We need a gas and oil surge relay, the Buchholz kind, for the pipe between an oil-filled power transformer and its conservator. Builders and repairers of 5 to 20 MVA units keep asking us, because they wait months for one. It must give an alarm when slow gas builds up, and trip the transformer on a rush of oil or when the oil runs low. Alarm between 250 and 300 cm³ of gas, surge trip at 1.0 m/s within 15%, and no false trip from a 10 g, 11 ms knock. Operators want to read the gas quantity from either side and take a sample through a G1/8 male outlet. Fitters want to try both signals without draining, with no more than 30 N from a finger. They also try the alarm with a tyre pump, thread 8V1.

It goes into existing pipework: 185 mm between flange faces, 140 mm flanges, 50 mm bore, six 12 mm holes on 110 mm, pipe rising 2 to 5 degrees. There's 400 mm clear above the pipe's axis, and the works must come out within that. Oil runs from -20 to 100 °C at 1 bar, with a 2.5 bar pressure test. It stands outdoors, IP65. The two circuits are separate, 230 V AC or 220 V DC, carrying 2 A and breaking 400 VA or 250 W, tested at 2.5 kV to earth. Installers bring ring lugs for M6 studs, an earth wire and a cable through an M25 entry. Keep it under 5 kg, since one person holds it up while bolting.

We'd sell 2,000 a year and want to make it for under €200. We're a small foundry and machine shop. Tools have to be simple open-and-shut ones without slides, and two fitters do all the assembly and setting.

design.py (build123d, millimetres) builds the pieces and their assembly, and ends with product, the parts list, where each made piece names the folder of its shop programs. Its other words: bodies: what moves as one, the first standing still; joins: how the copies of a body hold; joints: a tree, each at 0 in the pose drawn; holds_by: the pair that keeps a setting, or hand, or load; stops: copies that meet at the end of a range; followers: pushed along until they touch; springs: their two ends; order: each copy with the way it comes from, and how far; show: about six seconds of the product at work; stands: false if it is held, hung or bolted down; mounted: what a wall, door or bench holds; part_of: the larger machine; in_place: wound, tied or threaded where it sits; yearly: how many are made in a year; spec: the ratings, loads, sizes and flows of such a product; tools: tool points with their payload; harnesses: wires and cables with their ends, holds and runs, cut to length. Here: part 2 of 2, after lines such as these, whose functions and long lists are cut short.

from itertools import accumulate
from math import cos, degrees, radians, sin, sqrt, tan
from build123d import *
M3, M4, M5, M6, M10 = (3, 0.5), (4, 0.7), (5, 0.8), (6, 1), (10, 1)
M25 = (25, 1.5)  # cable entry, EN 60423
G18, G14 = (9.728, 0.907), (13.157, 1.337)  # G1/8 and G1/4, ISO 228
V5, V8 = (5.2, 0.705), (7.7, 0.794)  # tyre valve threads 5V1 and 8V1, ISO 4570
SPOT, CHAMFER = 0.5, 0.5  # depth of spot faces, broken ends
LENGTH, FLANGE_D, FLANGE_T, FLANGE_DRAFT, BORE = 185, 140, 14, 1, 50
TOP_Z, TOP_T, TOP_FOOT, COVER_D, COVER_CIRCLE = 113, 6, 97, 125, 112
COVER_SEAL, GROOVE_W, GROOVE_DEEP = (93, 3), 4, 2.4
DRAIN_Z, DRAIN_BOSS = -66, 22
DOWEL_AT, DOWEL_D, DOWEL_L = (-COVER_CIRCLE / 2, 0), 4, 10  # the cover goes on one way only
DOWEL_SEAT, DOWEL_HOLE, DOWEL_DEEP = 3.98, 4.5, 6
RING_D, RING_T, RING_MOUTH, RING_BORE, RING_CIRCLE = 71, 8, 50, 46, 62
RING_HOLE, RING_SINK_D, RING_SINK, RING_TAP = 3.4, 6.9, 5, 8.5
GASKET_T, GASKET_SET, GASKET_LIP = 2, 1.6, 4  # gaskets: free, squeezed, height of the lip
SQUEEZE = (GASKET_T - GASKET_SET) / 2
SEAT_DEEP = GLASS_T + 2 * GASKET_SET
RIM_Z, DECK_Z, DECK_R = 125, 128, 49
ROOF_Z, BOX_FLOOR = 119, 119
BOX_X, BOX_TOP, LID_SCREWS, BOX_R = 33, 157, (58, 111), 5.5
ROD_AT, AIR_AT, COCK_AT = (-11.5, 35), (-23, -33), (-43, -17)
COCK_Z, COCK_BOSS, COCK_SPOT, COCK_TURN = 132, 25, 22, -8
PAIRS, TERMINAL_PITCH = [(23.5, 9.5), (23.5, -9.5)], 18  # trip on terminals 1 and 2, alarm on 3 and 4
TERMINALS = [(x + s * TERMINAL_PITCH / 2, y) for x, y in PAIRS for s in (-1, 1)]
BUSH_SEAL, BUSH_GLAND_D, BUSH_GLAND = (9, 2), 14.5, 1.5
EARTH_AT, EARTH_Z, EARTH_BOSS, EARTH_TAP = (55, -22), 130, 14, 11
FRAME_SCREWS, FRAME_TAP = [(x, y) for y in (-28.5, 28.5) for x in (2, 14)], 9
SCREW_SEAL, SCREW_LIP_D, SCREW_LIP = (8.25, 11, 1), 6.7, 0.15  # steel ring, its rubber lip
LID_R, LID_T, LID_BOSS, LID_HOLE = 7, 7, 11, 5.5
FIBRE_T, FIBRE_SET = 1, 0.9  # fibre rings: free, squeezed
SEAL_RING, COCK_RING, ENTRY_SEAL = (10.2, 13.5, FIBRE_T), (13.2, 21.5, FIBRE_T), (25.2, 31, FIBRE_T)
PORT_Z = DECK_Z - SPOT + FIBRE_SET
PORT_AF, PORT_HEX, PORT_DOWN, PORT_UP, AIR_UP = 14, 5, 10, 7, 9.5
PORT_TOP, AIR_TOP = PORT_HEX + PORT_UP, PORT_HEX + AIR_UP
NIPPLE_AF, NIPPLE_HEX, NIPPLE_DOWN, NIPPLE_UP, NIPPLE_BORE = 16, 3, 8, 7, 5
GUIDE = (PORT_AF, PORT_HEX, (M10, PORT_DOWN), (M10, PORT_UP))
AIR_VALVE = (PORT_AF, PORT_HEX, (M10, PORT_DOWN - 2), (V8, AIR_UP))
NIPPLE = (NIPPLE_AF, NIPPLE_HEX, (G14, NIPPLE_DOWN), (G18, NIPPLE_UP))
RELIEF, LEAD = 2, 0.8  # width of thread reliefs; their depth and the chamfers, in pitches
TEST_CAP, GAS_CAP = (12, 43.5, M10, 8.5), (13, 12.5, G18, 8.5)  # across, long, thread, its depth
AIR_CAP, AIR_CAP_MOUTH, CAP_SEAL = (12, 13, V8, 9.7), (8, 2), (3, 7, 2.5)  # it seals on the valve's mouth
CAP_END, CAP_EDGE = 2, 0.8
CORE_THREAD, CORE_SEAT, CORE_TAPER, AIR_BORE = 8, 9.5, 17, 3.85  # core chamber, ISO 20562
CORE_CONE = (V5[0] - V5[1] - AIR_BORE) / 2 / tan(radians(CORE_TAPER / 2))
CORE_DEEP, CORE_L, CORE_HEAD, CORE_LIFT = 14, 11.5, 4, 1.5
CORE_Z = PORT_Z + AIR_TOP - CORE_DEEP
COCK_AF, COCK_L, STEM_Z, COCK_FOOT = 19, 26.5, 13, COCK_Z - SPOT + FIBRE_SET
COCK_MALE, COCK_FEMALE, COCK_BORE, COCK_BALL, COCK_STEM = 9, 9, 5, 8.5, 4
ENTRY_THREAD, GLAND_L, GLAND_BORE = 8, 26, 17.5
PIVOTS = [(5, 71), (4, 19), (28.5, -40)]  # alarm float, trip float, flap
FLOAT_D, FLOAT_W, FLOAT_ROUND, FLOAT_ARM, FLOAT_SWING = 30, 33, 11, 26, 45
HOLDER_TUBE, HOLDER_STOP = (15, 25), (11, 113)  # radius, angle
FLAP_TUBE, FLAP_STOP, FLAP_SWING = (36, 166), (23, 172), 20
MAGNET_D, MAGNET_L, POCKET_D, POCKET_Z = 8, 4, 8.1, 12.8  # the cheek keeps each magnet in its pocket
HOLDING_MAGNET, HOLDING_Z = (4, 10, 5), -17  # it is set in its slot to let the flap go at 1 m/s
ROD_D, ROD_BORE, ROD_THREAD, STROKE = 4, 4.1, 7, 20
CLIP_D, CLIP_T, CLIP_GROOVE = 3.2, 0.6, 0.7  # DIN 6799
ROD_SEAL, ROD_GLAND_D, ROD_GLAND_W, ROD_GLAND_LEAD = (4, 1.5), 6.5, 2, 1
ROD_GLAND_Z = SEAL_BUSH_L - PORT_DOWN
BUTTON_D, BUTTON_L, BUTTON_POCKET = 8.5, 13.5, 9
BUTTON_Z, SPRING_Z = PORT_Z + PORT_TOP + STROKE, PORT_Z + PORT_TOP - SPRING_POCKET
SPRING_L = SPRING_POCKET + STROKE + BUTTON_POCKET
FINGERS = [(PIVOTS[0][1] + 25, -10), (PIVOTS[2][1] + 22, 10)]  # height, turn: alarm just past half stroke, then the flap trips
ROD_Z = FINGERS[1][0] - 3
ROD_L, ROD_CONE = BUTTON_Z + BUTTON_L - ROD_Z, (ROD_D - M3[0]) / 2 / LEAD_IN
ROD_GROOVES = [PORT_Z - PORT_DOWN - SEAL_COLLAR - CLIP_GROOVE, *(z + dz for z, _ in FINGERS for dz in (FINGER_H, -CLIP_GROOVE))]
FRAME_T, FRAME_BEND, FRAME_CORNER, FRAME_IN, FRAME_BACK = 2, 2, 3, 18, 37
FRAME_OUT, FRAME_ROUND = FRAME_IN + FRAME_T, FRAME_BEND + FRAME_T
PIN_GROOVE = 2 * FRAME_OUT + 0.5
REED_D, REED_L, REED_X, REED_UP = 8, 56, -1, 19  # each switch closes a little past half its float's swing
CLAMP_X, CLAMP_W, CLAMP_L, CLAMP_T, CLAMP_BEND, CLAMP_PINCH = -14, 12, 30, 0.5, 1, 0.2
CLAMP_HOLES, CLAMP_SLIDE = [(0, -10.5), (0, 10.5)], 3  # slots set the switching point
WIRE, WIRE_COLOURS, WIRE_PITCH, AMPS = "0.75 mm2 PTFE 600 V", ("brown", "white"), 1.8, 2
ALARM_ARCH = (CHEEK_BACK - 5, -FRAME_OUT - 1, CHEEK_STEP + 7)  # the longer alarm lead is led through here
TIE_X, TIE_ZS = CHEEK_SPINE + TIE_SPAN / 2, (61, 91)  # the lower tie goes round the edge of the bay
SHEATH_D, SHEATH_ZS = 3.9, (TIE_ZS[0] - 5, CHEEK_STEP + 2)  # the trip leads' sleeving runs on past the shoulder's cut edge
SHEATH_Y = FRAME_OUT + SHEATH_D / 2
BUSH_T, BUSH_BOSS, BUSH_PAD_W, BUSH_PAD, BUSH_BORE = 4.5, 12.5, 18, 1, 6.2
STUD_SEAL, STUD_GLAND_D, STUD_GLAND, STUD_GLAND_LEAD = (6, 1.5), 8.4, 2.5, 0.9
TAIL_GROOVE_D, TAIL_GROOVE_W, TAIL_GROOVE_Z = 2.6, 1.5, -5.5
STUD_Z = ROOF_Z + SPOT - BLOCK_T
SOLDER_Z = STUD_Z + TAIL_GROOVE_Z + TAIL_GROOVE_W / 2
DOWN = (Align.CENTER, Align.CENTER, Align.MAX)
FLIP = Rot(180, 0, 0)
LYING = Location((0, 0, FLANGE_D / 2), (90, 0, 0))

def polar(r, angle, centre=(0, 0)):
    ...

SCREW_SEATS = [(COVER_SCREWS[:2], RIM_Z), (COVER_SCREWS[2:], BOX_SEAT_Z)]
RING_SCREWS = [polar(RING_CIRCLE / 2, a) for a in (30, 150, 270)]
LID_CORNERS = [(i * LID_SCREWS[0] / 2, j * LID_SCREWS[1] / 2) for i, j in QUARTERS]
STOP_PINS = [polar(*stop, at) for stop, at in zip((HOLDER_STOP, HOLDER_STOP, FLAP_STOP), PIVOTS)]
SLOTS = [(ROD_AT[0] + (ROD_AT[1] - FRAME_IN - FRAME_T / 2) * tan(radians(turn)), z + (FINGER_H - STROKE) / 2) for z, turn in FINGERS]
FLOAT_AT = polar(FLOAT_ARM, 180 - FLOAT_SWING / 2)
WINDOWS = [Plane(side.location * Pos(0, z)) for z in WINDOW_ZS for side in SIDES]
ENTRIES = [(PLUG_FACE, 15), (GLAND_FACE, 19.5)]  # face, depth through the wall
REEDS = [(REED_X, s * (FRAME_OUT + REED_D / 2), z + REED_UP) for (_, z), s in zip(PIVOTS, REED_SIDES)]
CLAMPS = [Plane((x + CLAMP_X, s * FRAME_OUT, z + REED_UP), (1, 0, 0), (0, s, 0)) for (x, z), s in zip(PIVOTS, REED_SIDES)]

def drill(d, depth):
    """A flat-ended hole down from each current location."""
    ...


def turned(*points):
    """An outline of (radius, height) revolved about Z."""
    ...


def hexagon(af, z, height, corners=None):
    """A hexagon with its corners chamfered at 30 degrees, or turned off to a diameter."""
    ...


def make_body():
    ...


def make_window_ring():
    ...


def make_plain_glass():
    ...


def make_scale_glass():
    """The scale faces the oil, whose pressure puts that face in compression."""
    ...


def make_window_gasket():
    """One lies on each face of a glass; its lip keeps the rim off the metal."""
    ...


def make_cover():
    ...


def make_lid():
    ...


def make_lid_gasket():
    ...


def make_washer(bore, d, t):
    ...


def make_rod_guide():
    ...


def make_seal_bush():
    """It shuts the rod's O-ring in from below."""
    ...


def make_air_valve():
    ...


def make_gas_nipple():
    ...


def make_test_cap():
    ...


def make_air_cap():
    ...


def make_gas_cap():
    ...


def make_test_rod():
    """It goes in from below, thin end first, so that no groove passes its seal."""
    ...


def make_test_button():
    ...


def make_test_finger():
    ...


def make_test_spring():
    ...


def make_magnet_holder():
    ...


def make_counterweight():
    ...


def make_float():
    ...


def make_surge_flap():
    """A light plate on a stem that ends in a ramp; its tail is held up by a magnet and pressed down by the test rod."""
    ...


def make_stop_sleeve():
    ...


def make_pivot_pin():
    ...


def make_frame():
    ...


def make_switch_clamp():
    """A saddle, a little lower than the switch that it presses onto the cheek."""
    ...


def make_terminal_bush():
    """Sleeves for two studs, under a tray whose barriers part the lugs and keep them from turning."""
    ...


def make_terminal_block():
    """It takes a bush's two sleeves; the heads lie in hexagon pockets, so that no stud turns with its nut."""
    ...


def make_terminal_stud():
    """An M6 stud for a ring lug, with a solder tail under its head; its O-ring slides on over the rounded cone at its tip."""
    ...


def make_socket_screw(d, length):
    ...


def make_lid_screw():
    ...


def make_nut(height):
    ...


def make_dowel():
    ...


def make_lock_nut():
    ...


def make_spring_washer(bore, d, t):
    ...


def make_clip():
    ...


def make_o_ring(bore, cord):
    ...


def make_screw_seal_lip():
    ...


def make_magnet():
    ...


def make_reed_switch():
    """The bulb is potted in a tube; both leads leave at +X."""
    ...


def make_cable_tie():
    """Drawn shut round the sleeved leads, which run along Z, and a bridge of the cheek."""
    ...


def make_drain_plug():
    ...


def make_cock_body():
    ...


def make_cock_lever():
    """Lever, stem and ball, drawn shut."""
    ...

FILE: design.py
def make_valve_core():
    """Nose, tapered sealing band, barrel and threaded head."""
    throat, band = CORE_DEEP - CORE_SEAT - CORE_CONE, 1.5
    r = AIR_BORE / 2 + band * tan(radians(CORE_TAPER / 2))
    with BuildPart() as core:
        add(turned((0, 0), (1.7, 0), (1.7, throat), (AIR_BORE / 2, throat), (r, throat + band), (r, CORE_L), (0, CORE_L)))
        with Locations((0, 0, CORE_L)):
            Cylinder(V5[0] / 2, CORE_HEAD, align=DOWN)
        Hole(1.2)
        with Locations((0, 0, CORE_L)):  # bridge that guides the pin
            Box(4, 1.4, CORE_HEAD, align=DOWN)
        Hole(0.5)
    return core.part


def make_valve_pin():
    top = CORE_L + CORE_LIFT
    return turned((0, -1.5), (1.45, -1.5), (1.45, 0), (0.45, 0), (0.45, top), (0.9, top), (0.9, top + 0.8), (0, top + 0.8))


def make_blanking_plug():
    with BuildPart() as plug:
        add(hexagon(30, 0, 3, corners=33.5))
        Cylinder(M25[0] / 2, ENTRY_THREAD, align=DOWN)
        drill(19, ENTRY_THREAD)
    return plug.part


def make_cable_gland():
    r = M25[0] / 2
    crests = [p for z in (6, 7.5) for p in ((r, z), (r + 0.9, z + 0.75))]
    with BuildPart() as body:
        add(turned((0, -ENTRY_THREAD), (r, -ENTRY_THREAD), *crests, (r, 8.8), (14.5, 8.8), (14.5, GLAND_L, 7), (0, GLAND_L)))
        add(hexagon(30, 0, 3.2, corners=32))
        add(hexagon(30, 12.5, 4.2, corners=33), rotation=(0, 0, -8))
        Hole(GLAND_BORE / 2)
    return body.part


def make_gland_seal():
    """The gland's rubber insert, with its dust skin."""
    with BuildPart() as seal:
        Cylinder(GLAND_BORE / 2, 12, align=DOWN)
        drill(GLAND_BORE - 3, 11)
    return seal.part


# ---- Places

def at(x, y, z):
    return LYING * Pos(x, y, z)


def point(x, y, z):
    return [x, -z, y + FLANGE_D / 2]


AT_WINDOWS = [LYING * face.location for face in WINDOWS]
AT_CLAMPS = [LYING * face.location for face in CLAMPS]
AT_ROCKERS = [LYING * Plane.XZ.location * Pos(*pivot) for pivot in PIVOTS]
AT_PINS = [LYING * Plane.XZ.location * Pos(*pin, -FRAME_OUT) for pin in PIVOTS + STOP_PINS]
POCKETS = [(HOLDER_TUBE, POCKET_Z), (HOLDER_TUBE, -POCKET_Z - MAGNET_L), (FLAP_TUBE, POCKET_Z)]  # a float's magnet faces its switch
AT_POCKETS = [p * Pos(*polar(*tube), z) for p, (tube, z) in zip(AT_ROCKERS, POCKETS)]
AT_CLAMP_SCREWS = [p * Pos(*hole, CLAMP_T) for p in AT_CLAMPS for hole in CLAMP_HOLES]
AT_HOLDING = at(SLOTS[1][0], -FRAME_IN, HOLDING_Z) * Rot(-90, 0, 0)
AT_HOLDING_ENDS = [AT_HOLDING * Pos(0, 0, HOLDING_MAGNET[2]), AT_HOLDING * Pos(0, 0, -FRAME_T) * FLIP]
AT_LID_SCREWS = [at(BOX_X + x, y, BOX_TOP + LID_BOSS) for x, y in LID_CORNERS]
AT_EARTH = at(*EARTH_AT, EARTH_Z - SPOT + 1)  # the lug goes in here, between two washers that keep its copper off the casting
AT_PLUG, AT_GLAND = [LYING * face.location for face, _ in ENTRIES]
AT_COCK = at(*COCK_AT, COCK_FOOT) * Rot(0, 0, COCK_TURN)
AT_DRAIN = at(0, 0, DRAIN_Z) * FLIP
AT_RIM_SCREWS, AT_BOX_SCREWS = [[at(*p, z - SPOT) for p in places] for places, z in SCREW_SEATS]
AT_COVER_SCREWS = [p * Pos(0, 0, 3.2) for p in AT_RIM_SCREWS] + [p * Pos(0, 0, SCREW_SEAL[2]) for p in AT_BOX_SCREWS]
AT_RING_SCREWS = [w * Pos(*p, RING_T - RING_SINK) for w in AT_WINDOWS for p in RING_SCREWS]
BEDDED = Pos(0, 0, (FIBRE_SET - FIBRE_T) / 2)
STACK = list(accumulate((DECK_Z - SPOT, BUSH_T, 1.6, 3, 1.6, 1.6)))  # bush, washer, thin nut, washer, spring washer, nut

if __name__ == "__main__":
    ring, gasket, scale_glass, plain_glass = make_window_ring(), make_window_gasket(), make_scale_glass(), make_plain_glass()
    holder, egg, weight, magnet = make_magnet_holder(), make_float(), make_counterweight(), make_magnet()
    pin, clip, finger, reed, clamp = make_pivot_pin(), make_clip(), make_test_finger(), make_reed_switch(), make_switch_clamp()
    bush, stud, thin_nut, nut = make_terminal_bush(), make_terminal_stud(), make_nut(3), make_nut(5.2)
    stud_seal, entry_seal, sealing_ring = make_o_ring(*STUD_SEAL), make_washer(*ENTRY_SEAL), make_washer(*SEAL_RING)
    ring_screw, frame_screw, clamp_screw = make_socket_screw(3, 10), make_socket_screw(4, 10), make_socket_screw(3, 5)
    block, screw_seal, screw_lip = make_terminal_block(), make_washer(*SCREW_SEAL), make_screw_seal_lip()
    sleeve, tie, bush_seal = make_stop_sleeve(), make_cable_tie(), make_o_ring(*BUSH_SEAL)
    lock3, cover_lock = make_spring_washer(3.1, 5.6, 1), make_spring_washer(6.1, 9.9, 1.6)
    cover_screw, cover_washer, lid_screw = make_socket_screw(6, 25), make_washer(6.4, 11, 1.6), make_lid_screw()
    washer3, washer5, washer6 = make_washer(3.2, 7, 0.5), make_washer(5.3, 10, 1), make_washer(6.4, 12, 1.6)
    lock4, lock5, lock6 = make_spring_washer(4.1, 7, 1.2), make_spring_washer(5.1, 9.2, 1.2), make_spring_washer(6.1, 11.8, 1.6)
    assembly = Compound(children=[
        LYING * make_body(),  # Body-1
        *[w * p * Pos(0, 0, -SQUEEZE) * gasket for p in (Pos(0, 0, -SEAT_DEEP), FLIP) for w in AT_WINDOWS],  # Window gasket
        *[w * Pos(0, 0, -GASKET_SET) * FLIP * scale_glass for w in AT_WINDOWS[:2]],  # Scale glass
        *[w * Pos(0, 0, GASKET_SET - SEAT_DEEP) * plain_glass for w in AT_WINDOWS[2:]],  # Plain glass
        *[w * ring for w in AT_WINDOWS],  # Window ring
        *[p * lock3 for p in AT_RING_SCREWS],  # Spring washer M3
        *[p * Pos(0, 0, 1) * ring_screw for p in AT_RING_SCREWS],  # Ring screw
        *[p * BEDDED * sealing_ring for p in (AT_DRAIN, at(*ROD_AT, DECK_Z - SPOT), at(*AIR_AT, DECK_Z - SPOT))],  # Sealing ring
        AT_DRAIN * Pos(0, 0, FIBRE_SET) * make_drain_plug(),  # Drain plug-1
        at(0, 0, TOP_Z - GROOVE_DEEP / 2) * make_o_ring(*COVER_SEAL),  # Cover seal-1
        at(*DOWEL_AT, TOP_Z - DOWEL_DEEP + CHAMFER) * make_dowel(),  # Dowel-1
        LYING * make_cover(),  # Cover-1
        *[p * cover_washer for p in AT_RIM_SCREWS],  # Cover washer
        *[p * Pos(0, 0, 1.6) * cover_lock for p in AT_RIM_SCREWS],  # Cover spring washer
        *[p * screw_seal for p in AT_BOX_SCREWS],  # Screw seal
        *[p * screw_lip for p in AT_BOX_SCREWS],  # Screw seal lip
        *[p * cover_screw for p in AT_COVER_SCREWS],  # Cover screw
        at(BOX_X, 0, BOX_TOP - SQUEEZE) * make_lid_gasket(),  # Lid gasket-1
        at(BOX_X, 0, BOX_TOP) * make_lid(),  # Lid-1
        *[p * washer5 for p in (*AT_LID_SCREWS, AT_EARTH * FLIP, AT_EARTH)],  # Washer M5
        *[p * Pos(0, 0, 1) * lock5 for p in (*AT_LID_SCREWS, AT_EARTH)],  # Spring washer M5
        *[p * Pos(0, 0, 2.2) * Rot(0, 0, 30) * lid_screw for p in AT_LID_SCREWS],  # Lid screw
        AT_EARTH * Pos(0, 0, 2.2) * make_socket_screw(5, 12),  # Earth screw-1
        *[p * BEDDED * entry_seal for p in (AT_PLUG, AT_GLAND)],  # Entry seal
        AT_PLUG * Pos(0, 0, FIBRE_SET) * make_blanking_plug(),  # Blanking plug-1
        AT_GLAND * Pos(0, 0, FIBRE_SET) * make_cable_gland(),  # Cable gland-1
        AT_GLAND * Pos(0, 0, GLAND_L - 1) * make_gland_seal(),  # Gland insert-1
        at(*COCK_AT, COCK_Z - SPOT) * BEDDED * make_washer(*COCK_RING),  # Cock washer-1
        AT_COCK * make_cock_body(),  # Gas cock-1
        AT_COCK * Pos(0, 0, STEM_Z) * make_cock_lever(),  # Cock lever-1
        AT_COCK * Pos(0, 0, COCK_L) * Rot(0, 0, 20) * make_gas_nipple(),  # Gas nipple-1
        AT_COCK * Pos(0, 0, COCK_L + NIPPLE_HEX) * make_gas_cap(),  # Gas cap-1
        at(*AIR_AT, PORT_Z) * Rot(0, 0, 30) * make_air_valve(),  # Air valve-1
        at(*AIR_AT, CORE_Z) * make_valve_core(),  # Valve core-1
        at(*AIR_AT, CORE_Z) * make_valve_pin(),  # Valve pin-1
        at(*AIR_AT, PORT_Z + AIR_TOP + CAP_SEAL[2] - 2 * SQUEEZE + CAP_END - AIR_CAP[1]) * make_air_cap(),  # Air cap-1
        at(*AIR_AT, PORT_Z + AIR_TOP - SQUEEZE) * make_washer(*CAP_SEAL),  # Cap seal-1
        at(*ROD_AT, PORT_Z) * make_rod_guide(),  # Rod guide-1
        at(*ROD_AT, PORT_Z + ROD_GLAND_Z + ROD_GLAND_W / 2) * make_o_ring(*ROD_SEAL),  # Rod seal-1
        at(*ROD_AT, PORT_Z - PORT_DOWN) * make_seal_bush(),  # Seal bush-1
        at(*ROD_AT, PORT_Z + PORT_HEX) * make_test_cap(),  # Test cap-1
        at(*ROD_AT, SPRING_Z) * make_test_spring(),  # Test spring-1
        at(*ROD_AT, BUTTON_Z) * make_test_button(),  # Test button-1
        at(*ROD_AT, ROD_Z) * make_test_rod(),  # Test rod-1
        *[at(*ROD_AT, z) * Rot(0, 0, turn) * finger for z, turn in FINGERS],  # Test finger
        *[at(*ROD_AT, z + (k + 1) % 2 * (CLIP_GROOVE - CLIP_T)) * clip for k, z in enumerate(ROD_GROOVES)],  # Rod clip
        LYING * make_frame(),  # Frame-1
        *[at(*p, TOP_Z - FRAME_T) * FLIP * lock4 for p in FRAME_SCREWS],  # Spring washer M4
        *[at(*p, TOP_Z - FRAME_T - 1.2) * FLIP * frame_screw for p in FRAME_SCREWS],  # Frame screw
        *[p * holder for p in AT_ROCKERS[:2]],  # Magnet holder
        *[p * egg for p in AT_ROCKERS[:2]],  # Float
        AT_ROCKERS[2] * make_surge_flap(),  # Surge flap-1
        *[p * Pos(FLOAT_AT) * weight for p in AT_ROCKERS[:2]],  # Counterweight
        *[p * magnet for p in AT_POCKETS],  # Magnet
        *[p * Pos(0, 0, FRAME_T) * sleeve for p in AT_PINS[3:]],  # Stop sleeve
        *[p * pin for p in AT_PINS],  # Pivot pin
        *[p * Pos(0, 0, PIN_GROOVE) * clip for p in AT_PINS],  # Pin clip
        *[p * clamp for p in AT_CLAMPS],  # Switch clamp
        *[at(*p) * reed for p in REEDS],  # Reed switch
        *[p * washer3 for p in AT_CLAMP_SCREWS + AT_HOLDING_ENDS],  # Washer M3
        *[p * Pos(0, 0, 0.5) * lock3 for p in AT_CLAMP_SCREWS],  # Clamp spring washer
        *[p * Pos(0, 0, 1.5) * clamp_screw for p in AT_CLAMP_SCREWS],  # Clamp screw
        *[at(TIE_X, SHEATH_Y, z) * tie for z in TIE_ZS],  # Cable tie
        AT_HOLDING * make_washer(*HOLDING_MAGNET),  # Holding magnet-1
        AT_HOLDING_ENDS[0] * Pos(0, 0, 0.5) * make_socket_screw(3, 16),  # Holding screw-1
        AT_HOLDING_ENDS[1] * Pos(0, 0, 0.5) * make_lock_nut(),  # Holding nut-1
        *[at(*p, ROOF_Z + SPOT) * FLIP * block for p in PAIRS],  # Terminal block
        *[at(*p, STACK[0]) * Rot(0, 0, turn) * bush for p, turn in zip(PAIRS, (0, 180))],  # Terminal bush
        *[at(*p, STACK[0] - BUSH_GLAND / 2) * bush_seal for p in TERMINALS],  # Bush seal
        *[at(*p, STACK[1] - STUD_GLAND + STUD_SEAL[1] / 2) * stud_seal for p in TERMINALS],  # Stud seal
        *[at(*p, STUD_Z) * stud for p in TERMINALS],  # Terminal stud
        *[at(*p, z) * washer6 for z in (STACK[1], STACK[3]) for p in TERMINALS],  # Washer M6
        *[at(*p, STACK[2]) * thin_nut for p in TERMINALS],  # Stud nut
        *[at(*p, STACK[4]) * lock6 for p in TERMINALS],  # Spring washer M6
        *[at(*p, STACK[5]) * nut for p in TERMINALS],  # Lug nut
    ])


# ---- Product

TOP, BELOW, INLET, OUTLET, NEAR, FAR = [0, -1, 0], [0, 1, 0], [1, 0, 0], [-1, 0, 0], [0, 0, 1], [0, 0, -1]
PAINT, STAINLESS, NYLON, FIBRE = "#a3b0bf paint", "stainless steel", "#e6dfc8 plastic", "vulcanised fibre"
COCK = "mini ball valve G1/4, male to female, lever, PTFE seats, 15 bar, for oil to 120 C"
REED = ("reed switch potted in a tube 8 x 56, two PTFE leads 0.75 mm2 x 150, normally open, 250 V, carries 2 A, "
        "breaks 400 VA or 250 W DC, sorted to pull in at 3 to 3.5 mT, drop-out over 55%")
BONDED_SEAL = "bonded seal M6, 6.7 x 11 x 1, stainless with FKM lip"
A4 = "stainless steel 316"  # not magnetic
CORE = "valve core 5V1, sprung, FKM seals"
GLAND = "cable gland M25 x 1.5, plated brass, low hexagon, for cable of 10 to 17, IP68"


def made(name, material, finish, **more):
    return {name: {"folder": name.lower().replace(" ", "_"), "material": material, "finish": finish, **more}}


def bought(name, sold_as, finish, **more):
    return {name: {"bought": sold_as, "finish": finish, **more}}


def thread(size, start, end, male=True):
    return {"male": male, "d": size[0], "pitch": size[1], "from": [0, 0, start], "to": [0, 0, end]}


def fitting_threads(af, height, below, above):
    return [thread(below[0], -RELIEF, -below[1]), thread(above[0], height + RELIEF, height + above[1])]


def some(name, *numbers):
    return [f"{name}-{n}" for n in numbers or [1]]


def put(name, way, travel, *numbers):
    return {"put": [name] if name[0] == "@" else some(name, *numbers), "from": way, "travel": travel}


def group(name, first, *steps):
    return {"group": name, "steps": [{"put": [first]}, *steps]}


def glazing(way, n):
    """The two windows of one side."""
    screws = [3 * w + k for w in (n - 1, n + 1) for k in (1, 2, 3)]
    return [put("Window gasket", way, 20, n, n + 2), put("Scale glass", way, 20, n), put("Plain glass", way, 20, n),
            put("Window gasket", way, 20, n + 4, n + 6), put("Window ring", way, 20, n, n + 2),
            put("Spring washer M3", way, 25, *screws), put("Ring screw", way, 25, *screws)]


def float_unit(name, n, side):
    return group(name, f"Magnet holder-{n}", put("Counterweight", FAR, 20, n),
                 put("Float", OUTLET, 30, n),  # it is moulded round the arm, not pushed on
                 put("Magnet", side, 10, n), put("Stop sleeve", FAR, 40, n))


def switch_unit(way, n):
    screws = (2 * n - 1, 2 * n)
    return [put("Reed switch", way, 60, n), put("Switch clamp", way, 60, n),
            *[put(name, way, 60, *screws) for name in ("Washer M3", "Clamp spring washer", "Clamp screw")]]


def circuit(name, n, tails):
    """A switch's own leads, each wrapped in the groove of a stud's tail and soldered with Sn96.5Ag3.5; the flux is washed off.

    tails: each terminal's number, and the angle at which its lead leaves."""
    x, y, z = REEDS[n - 1]
    ends = {"switch": {"on": f"Reed switch-{n}", "by": "lead", "at": point(x + REED_L / 2, y, z), "out": INLET, "row": NEAR, "pitch": WIRE_PITCH}}
    for k, angle in tails.items():
        u, v = polar(1, angle)
        ends[f"X{k}"] = {"on": f"Terminal stud-{k}", "by": "solder", "out": [u, 0, v],
                         "at": point(*polar(TAIL_GROOVE_D / 2, angle, TERMINALS[k - 1]), SOLDER_Z)}
    wires = [[f"{name.upper()}{k}", f"switch.{i + 1}", f"X{k}.1", f"{WIRE} {WIRE_COLOURS[i]}", AMPS] for i, k in enumerate(tails)]
    return {"name": name, "after": f"Clamp screw-{2 * n}", "ends": ends, "wires": wires}


def alarm_harness():
    """Two short leads, held by the clamped switch, arch clear of the shoulder; their bows give as the switch is set."""
    return {**circuit("Alarm", 1, {3: -35, 4: -100}), "runs": [["switch", 34, point(*ALARM_ARCH), "X3"], ["switch", 27, "X4"]]}


def trip_harness():
    """After a bow that lets the switch be set, the pair runs up the outside of the cheek in oil-proof glass-fibre sleeving, class F, tied at both ends."""
    (low, high), (mouth, fork) = TIE_ZS, SHEATH_ZS

    def hold(z, **more):
        return {"at": point(TIE_X, SHEATH_Y, z), "along": TOP, **more}

    return {**circuit("Trip", 2, {1: 25, 2: 155}),
            "holds": {"mouth": hold(mouth), "fork": hold(fork),
                      **{f"tie{n}": hold(z, by=f"Cable tie-{n}", after=f"Cable tie-{n}") for n, z in enumerate(TIE_ZS, 1)}},
            "runs": [["switch", 25, "mouth"],
                     {"via": ["mouth", low - mouth, "tie1", high - low, "tie2", fork - high, "fork"], "cover": "yellow sleeve"},
                     ["fork", 19, "X1"], ["fork", 19, "X2"]]}


def cap_joint(name, place, size, lift):
    return {"name": name, "type": "screw", "on": "housing", "moves": name, "at": point(*place, PORT_Z), "axis": TOP,
            "pitch": size[1], "range": [0, 360 * round(lift / size[1])], "comes_out": True}


FOUR = (1, 2, 3, 4)
ROCKERS = [("alarm float", "Magnet holder-1", FLOAT_SWING), ("trip float", "Magnet holder-2", FLOAT_SWING), ("flap", "Surge flap-1", FLAP_SWING)]
GAS_OUTLET = point(*COCK_AT, COCK_FOOT + COCK_L + NIPPLE_HEX + NIPPLE_UP - 1)

product = {
    "name": "Buchholz gas and oil surge relay DN50",
    "yearly": 2000,
    "pieces": {
        **made("Body", "aluminium A356", PAINT),
        **made("Cover", "aluminium A356", PAINT),
        **made("Lid", "aluminium A380", PAINT),
        **made("Window ring", "aluminium A380", PAINT),
        **made("Scale glass", "borosilicate glass 3.3", "clear"),
        **made("Plain glass", "borosilicate glass 3.3", "clear"),
        **made("Window gasket", "rubber NBR", "black rubber"),
        **made("Lid gasket", "rubber NBR", "black rubber"),
        **made("Rod guide", "brass C360", "nickel", threads=fitting_threads(*GUIDE)),
        **made("Air valve", "brass C360", "nickel", threads=fitting_threads(*AIR_VALVE)),
        **made("Gas nipple", "brass C360", "nickel", threads=fitting_threads(*NIPPLE)),
        **made("Test cap", "brass C360", "nickel", threads=[thread(M10, 0, TEST_CAP[3], False)]),
        **made("Air cap", "brass C360", "nickel", threads=[thread(V8, AIR_CAP_MOUTH[1], AIR_CAP[3], False)]),
        **made("Gas cap", "brass C360", "nickel", threads=[thread(G18, 0, GAS_CAP[3], False)]),
        **made("Test button", "brass C360", "brass", threads=[thread(M3, BUTTON_POCKET, BUTTON_L, False)]),
        **made("Seal bush", "brass C360", "brass"),
        **made("Test rod", "stainless steel 303", STAINLESS, threads=[thread(M3, ROD_L - ROD_THREAD, ROD_L)]),
        **made("Test spring", "stainless steel 304", STAINLESS),
        **made("Test finger", "PA6-GF30", NYLON),
        **made("Frame", "stainless steel 304", STAINLESS),
        **made("Magnet holder", "PA6-GF30", NYLON),
        **made("Float", "foam", "black plastic"),  # hard nitrile foam
        **made("Surge flap", "PA6-GF30", NYLON),
        **made("Counterweight", "brass C360", "brass"),
        **made("Pivot pin", "stainless steel 304", STAINLESS),
        **made("Stop sleeve", "brass C260", "brass"),
        **made("Switch clamp", "phosphor bronze", "bronze", flexible=True),
        **made("Terminal block", "PBT-GF30 V0", "black plastic"),
        **made("Terminal bush", "PBT-GF30 V0", "black plastic"),
        **made("Terminal stud", "brass C260", "tin"),
        **bought("Gas cock", COCK, "chrome", material="brass", grams=50,
                 threads=[thread(G14, 0, -COCK_MALE), thread(G14, COCK_L, COCK_L - COCK_FEMALE, False)]),
        **bought("Cock lever", COCK, "black plastic", material="PA6", grams=7),  # with its brass stem and ball
        **bought("Cock washer", "fibre sealing washer G1/4", "#1f7a45 plastic", material=FIBRE, grams=0.3),
        **bought("Valve core", CORE, "nickel", material="brass", grams=0.8, threads=[thread(V5, CORE_L - CORE_HEAD, CORE_L)]),
        **bought("Valve pin", CORE, "brass", material="brass", grams=0.2),
        **bought("Cable gland", GLAND, "nickel", material="brass", grams=65, threads=[thread(M25, 0, -ENTRY_THREAD)]),
        **bought("Gland insert", GLAND, "black rubber", material="rubber", grams=2),
        **bought("Blanking plug", "brass blanking plug M25 x 1.5, hexagon head", "nickel", material="brass", grams=35,
                 threads=[thread(M25, 0, -ENTRY_THREAD)]),
        **bought("Drain plug", "screw plug DIN910 M10x1, brass", "nickel", material="brass", grams=13, threads=[thread(M10, 0, -8)]),
        **bought("Sealing ring", "flat sealing ring DIN 7603 10 x 13.5 x 1, fibre", "grey plastic", material=FIBRE, grams=0.1),
        **bought("Screw seal", BONDED_SEAL, STAINLESS, material=STAINLESS, grams=0.3),
        **bought("Screw seal lip", BONDED_SEAL, "black rubber", material="rubber FKM", grams=0.03),
        **bought("Cap seal", "tyre valve cap washer 3 x 7 x 2.5", "black rubber", material="rubber NBR", grams=0.1),
        **bought("Reed switch", REED, "black plastic", material="PPS-GF40", grams=6),
        **bought("Cable tie", "cable tie 2.5 x 100, ETFE, to 150 C", "blue plastic", material="ETFE", grams=0.2, flexible=True),
        **bought("Holding magnet", "ring magnet 10 x 4 x 5, magnetised along, N38SH, to 150 C", "nickel", material="NdFeB", grams=2.5),  # poles opposite to the flap's
        **bought("Magnet", "disc magnet 8 x 4, N38SH, to 150 C", "nickel", material="NdFeB", grams=1.5),
        **bought("Cover seal", "ORING 93x3", "black rubber", material="rubber NBR"),
        **bought("Entry seal", "flat entry thread washer M25, 25.2 x 31 x 1, fibre", "black plastic", material=FIBRE, grams=0.3),
        **bought("Stud seal", "ORING 6x1.5", "black rubber", material="rubber NBR"),
        **bought("Bush seal", "ORING 9x2", "black rubber", material="rubber NBR"),
        **bought("Rod seal", "ORING 4x1.5", "black rubber", material="rubber NBR"),
        **bought("Ring screw", "ISO4762 M3x10", STAINLESS),
        **bought("Dowel", "ISO2338 4x10", STAINLESS),
        **bought("Clamp screw", "ISO4762 M3x5", STAINLESS, material=A4),
        **bought("Clamp spring washer", "spring lock washer M3, DIN 7980, square section, 3.1 x 5.6 x 1, A4", STAINLESS, material=A4, grams=0.1),
        **bought("Holding screw", "ISO4762 M3x16", STAINLESS, material=A4),
        **bought("Holding nut", "ISO10511 M3", STAINLESS, material=A4),
        **bought("Frame screw", "ISO4762 M4x10", STAINLESS),
        **bought("Earth screw", "ISO4762 M5x12", STAINLESS),
        **bought("Cover screw", "ISO4762 M6x25", STAINLESS),
        **bought("Lid screw", "ISO4017 M5x20", STAINLESS),
        **bought("Stud nut", "ISO4035 M6", STAINLESS),
        **bought("Lug nut", "ISO4032 M6", STAINLESS),
        **bought("Washer M3", "ISO7089 M3", STAINLESS, material=A4),
        **bought("Washer M5", "ISO7089 M5", STAINLESS),
        **bought("Washer M6", "ISO7089 M6", "brass"),
        **bought("Cover washer", "small washer ISO 7092 M6", STAINLESS, material=STAINLESS, grams=0.8),
        **bought("Cover spring washer", "spring lock washer M6, DIN 7980, square section, 6.1 x 9.9 x 1.6", STAINLESS, material=STAINLESS, grams=0.6),
        **bought("Spring washer M3", "spring lock washer M3, DIN 7980, square section, 3.1 x 5.6 x 1", STAINLESS, material=STAINLESS, grams=0.1),
        **bought("Spring washer M4", "spring lock washer M4, DIN 7980, square section, 4.1 x 7 x 1.2", STAINLESS, material=STAINLESS, grams=0.2),
        **bought("Spring washer M5", "spring lock washer M5, DIN 127 B, 5.1 x 9.2 x 1.2", STAINLESS, material=STAINLESS, grams=0.4),
        **bought("Spring washer M6", "spring lock washer M6, DIN 127 B, 6.1 x 11.8 x 1.6", STAINLESS, material=STAINLESS, grams=0.8),

        **bought("Rod clip", "DIN6799 3.2", STAINLESS),
        **bought("Pin clip", "DIN6799 3.2", STAINLESS),
    },
    "bodies": {
        "housing": ["Body-1"],
        "rod": ["Test rod-1", "Test button-1", *some("Test finger", 1, 2), *some("Rod clip", *FOUR, 5)],
        "alarm float": ["Magnet holder-1", "Float-1", "Counterweight-1", "Magnet-1"],
        "trip float": ["Magnet holder-2", "Float-2", "Counterweight-2", "Magnet-2"],
        "flap": ["Surge flap-1", "Magnet-3"],
        "lever": ["Cock lever-1"], "valve pin": ["Valve pin-1"],
        "test cap": ["Test cap-1"], "gas cap": ["Gas cap-1"], "air cap": ["Air cap-1", "Cap seal-1"],
    },
    "joins": [
        *[[f"Float-{n}", f"{insert}-{n}", "overmould"] for n in (1, 2) for insert in ("Magnet holder", "Counterweight")],
        *[[f"Counterweight-{n}", f"Magnet holder-{n}", "press"] for n in (1, 2)],
        *[[f"Magnet-{n}", copy, "glue"] for n, (_, copy, _) in enumerate(ROCKERS, 1)],  # hot-cured epoxy
        *[[f"Switch clamp-{n}", f"Reed switch-{n}", "clamp"] for n in (1, 2)],
        *[[f"Cable tie-{n}", "Frame-1", "tie"] for n in (1, 2)],
        ["Dowel-1", "Body-1", "press"], ["Seal bush-1", "Rod guide-1", "press"], ["Cap seal-1", "Air cap-1", "press"],
        *[[f"Cover screw-{n}", "Body-1", "glue"] for n in (3, 4)], ["Test button-1", "Test rod-1", "glue"],  # threadlocker
        ["Gas nipple-1", "Gas cock-1", "glue"], ["Gas cock-1", "Cover-1", "glue"],  # anaerobic thread sealant
    ],
    "joints": [
        {"name": "test", "type": "slide", "on": "housing", "moves": "rod", "at": point(*ROD_AT, PORT_Z), "axis": BELOW, "range": [0, STROKE]},
        *[{"name": name, "type": "hinge", "on": "housing", "moves": name, "at": point(x, 0, z), "axis": FAR, "range": [0, swing],
           "holds_by": "load"} for (name, _, swing), (x, z) in zip(ROCKERS, PIVOTS)],
        {"name": "cock", "type": "hinge", "on": "housing", "moves": "lever", "at": point(*COCK_AT, COCK_FOOT + STEM_Z),
         "axis": [-cos(radians(COCK_TURN)), 0, -sin(radians(COCK_TURN))], "range": [0, 90], "holds_by": ["Cock lever-1", "Gas cock-1"]},
        {"name": "air valve", "type": "slide", "on": "housing", "moves": "valve pin", "at": point(*AIR_AT, CORE_Z), "axis": BELOW,
         "range": [0, CORE_LIFT], "holds_by": ["Valve pin-1", "Valve core-1"]},
        cap_joint("test cap", ROD_AT, M10, 44), cap_joint("gas cap", COCK_AT, G18, 12), cap_joint("air cap", AIR_AT, V8, 12),
    ],
    "stops": [
        {"joint": "test", "at": 0, "between": ["Rod clip-1", "Seal bush-1"]},
        {"joint": "test", "at": STROKE, "between": ["Test button-1", "Rod guide-1"]},
        *[{"joint": name, "at": end, "between": [copy, f"Stop sleeve-{n}"]}
          for n, (name, copy, swing) in enumerate(ROCKERS, 1) for end in (0, swing)],
        *[{"joint": "air valve", "at": end, "between": ["Valve pin-1", "Valve core-1"]} for end in (0, CORE_LIFT)],
    ],
    "followers": [
        {"joint": "alarm float", "between": ["Float-1", "Test finger-1"], "toward": -1},
        {"joint": "flap", "between": ["Surge flap-1", "Test finger-2"], "toward": -1},
        {"joint": "trip float", "between": ["Magnet holder-2", "Surge flap-1"], "toward": -1},
    ],
    "springs": [{"copy": "Test spring-1", "from": ["housing", point(*ROD_AT, SPRING_Z)], "to": ["rod", point(*ROD_AT, SPRING_Z + SPRING_L)]}],
    # It is sold without a cable: the installer brings 5 x 2.5 mm2 through the gland, with ring lugs on the four studs and the earth screw
    "harnesses": [alarm_harness(), trip_harness()],
    "order": [
        {"put": ["Body-1"]}, *glazing(NEAR, 1), *glazing(FAR, 2),
        put("Sealing ring", BELOW, 20), put("Drain plug", BELOW, 20), put("Dowel", TOP, 10), put("Cover seal", TOP, 10),
        float_unit("alarm float", 1, FAR), float_unit("trip float", 2, NEAR),
        group("flap", "Surge flap-1", put("Magnet", FAR, 10, 3), put("Stop sleeve", FAR, 40, 3)),
        group("mechanism", "Frame-1", put("@flap", INLET, 60), put("@trip float", OUTLET, 60), put("@alarm float", OUTLET, 60),
              put("Pivot pin", NEAR, 50, *FOUR, 5, 6), put("Pin clip", OUTLET, 6, *FOUR, 5, 6),
              put("Holding magnet", OUTLET, 20), put("Washer M3", OUTLET, 20, 5),
              {"put": ["Holding screw-1"], "path": [[0, 0, 17], [-20, 0, 0]]}, put("Washer M3", FAR, 10, 6), put("Holding nut", FAR, 10)),
        group("guide", "Rod guide-1", put("Rod seal", BELOW, 10), put("Seal bush", BELOW, 10)),
        group("head", "Cover-1",
              put("Bush seal", TOP, 40, *FOUR), put("Terminal bush", TOP, 50, 1, 2), put("Terminal block", BELOW, 20, 1, 2),
              put("Terminal stud", BELOW, 50, *FOUR), put("Stud seal", TOP, 40, *FOUR), put("Washer M6", TOP, 40, *FOUR), put("Stud nut", TOP, 40, *FOUR),
              put("Washer M6", TOP, 40, 5, 6, 7, 8), put("Spring washer M6", TOP, 40, *FOUR), put("Lug nut", TOP, 40, *FOUR),
              put("Washer M5", TOP, 40, 5), put("Washer M5", TOP, 40, 6), put("Spring washer M5", TOP, 40, 5), put("Earth screw", TOP, 40),
              put("Cock washer", TOP, 40),  # the cock goes in first, while its lever has room to go round
              {"put": ["Gas cock-1", "Cock lever-1"], "from": TOP, "travel": 40}, put("Gas nipple", TOP, 20),
              put("Sealing ring", TOP, 40, 2, 3), put("@guide", TOP, 50), put("Air valve", TOP, 50),
              {"put": ["Valve core-1", "Valve pin-1"], "from": TOP, "travel": 40},
              put("@mechanism", BELOW, 20), put("Spring washer M4", BELOW, 170, *FOUR), put("Frame screw", BELOW, 170, *FOUR),
              *switch_unit(FAR, 1), *switch_unit(NEAR, 2), {"put": some("Cable tie", 1, 2), "in_place": "tied"},
              *[put("Test finger", [-sin(radians(turn)), 0, cos(radians(turn))], 70, n) for n, (_, turn) in enumerate(FINGERS, 1)],
              put("Test rod", BELOW, 230),
              put("Rod clip", OUTLET, 7, *FOUR, 5), put("Test spring", TOP, 50), put("Test button", TOP, 20)),
        put("@head", TOP, 170), put("Cover washer", TOP, 60, 1, 2), put("Cover spring washer", TOP, 60, 1, 2),
        *[{"put": [f"Screw seal-{n}", f"Screw seal lip-{n}"], "from": TOP, "travel": 60} for n in (1, 2)], put("Cover screw", TOP, 80, *FOUR),
        put("Entry seal", NEAR, 20, 1), put("Blanking plug", NEAR, 20), put("Entry seal", INLET, 20, 2),
        {"put": ["Cable gland-1", "Gland insert-1"], "from": INLET, "travel": 30},
        put("Lid gasket", TOP, 30), put("Lid", TOP, 30),
        put("Washer M5", TOP, 20, *FOUR), put("Spring washer M5", TOP, 20, *FOUR), put("Lid screw", TOP, 30, *FOUR),
        group("air cap", "Air cap-1", put("Cap seal", BELOW, 15)),
        put("Test cap", TOP, 50), put("@air cap", TOP, 50), put("Gas cap", TOP, 20),
    ],
    "show": [
        {"move": {"test cap": 360 * 44}, "seconds": 1.2}, {"move": {"test": STROKE / 2}, "seconds": 0.7}, {"move": {"test": STROKE}, "seconds": 0.8},
        {"move": {"test": 0}, "seconds": 0.8}, {"move": {"gas cap": 360 * 13}, "seconds": 0.7},
        {"move": {"cock": 90}, "seconds": 0.8}, {"move": {"cock": 0}, "seconds": 0.6}, {"move": {"test cap": 0, "gas cap": 0}, "seconds": 1},
    ],
    "stands": False, "mounted": ["Body-1"], "part_of": "oil-filled power transformer",
    "spec": {
        "volts": 230, "amps": AMPS, "hz": 50, "ka": 0.01, "watts_lost": 0.8, "ip": 65, "grams": 4200,
        "mates": [["Body-1", "PCD 110"], ["Gas nipple-1", "G1/8"], ["Cable gland-1", "gland M25"], ["Terminal stud-1", "stud M6"]],
        "swap": {"pull": TOP, "grip": "Cover-1", "release": "drain, take off the lid and lugs, undo four cover screws", "live": False, "tools": True},
        "loads": [{"in": "Body-1", "bar": 2.5}],
        "work": [{"drive": "test", "by": "finger", "out": "trip float", "travel": 40}],
        "alarm_cm3": [250, 300], "trip_m_per_s": 1,
        "flows": [
            {"of": "mineral oil", "bar": 1, "in": point(LENGTH / 2 - 2, 0, 0), "out": point(2 - LENGTH / 2, 0, 0)},
            {"of": "gas", "bar": 1, "in": point(-30, -12, TOP_Z), "out": GAS_OUTLET, "open": {"cock": 90}, "shut": {"cock": 0}, "bore": 2},
        ],
    },
}
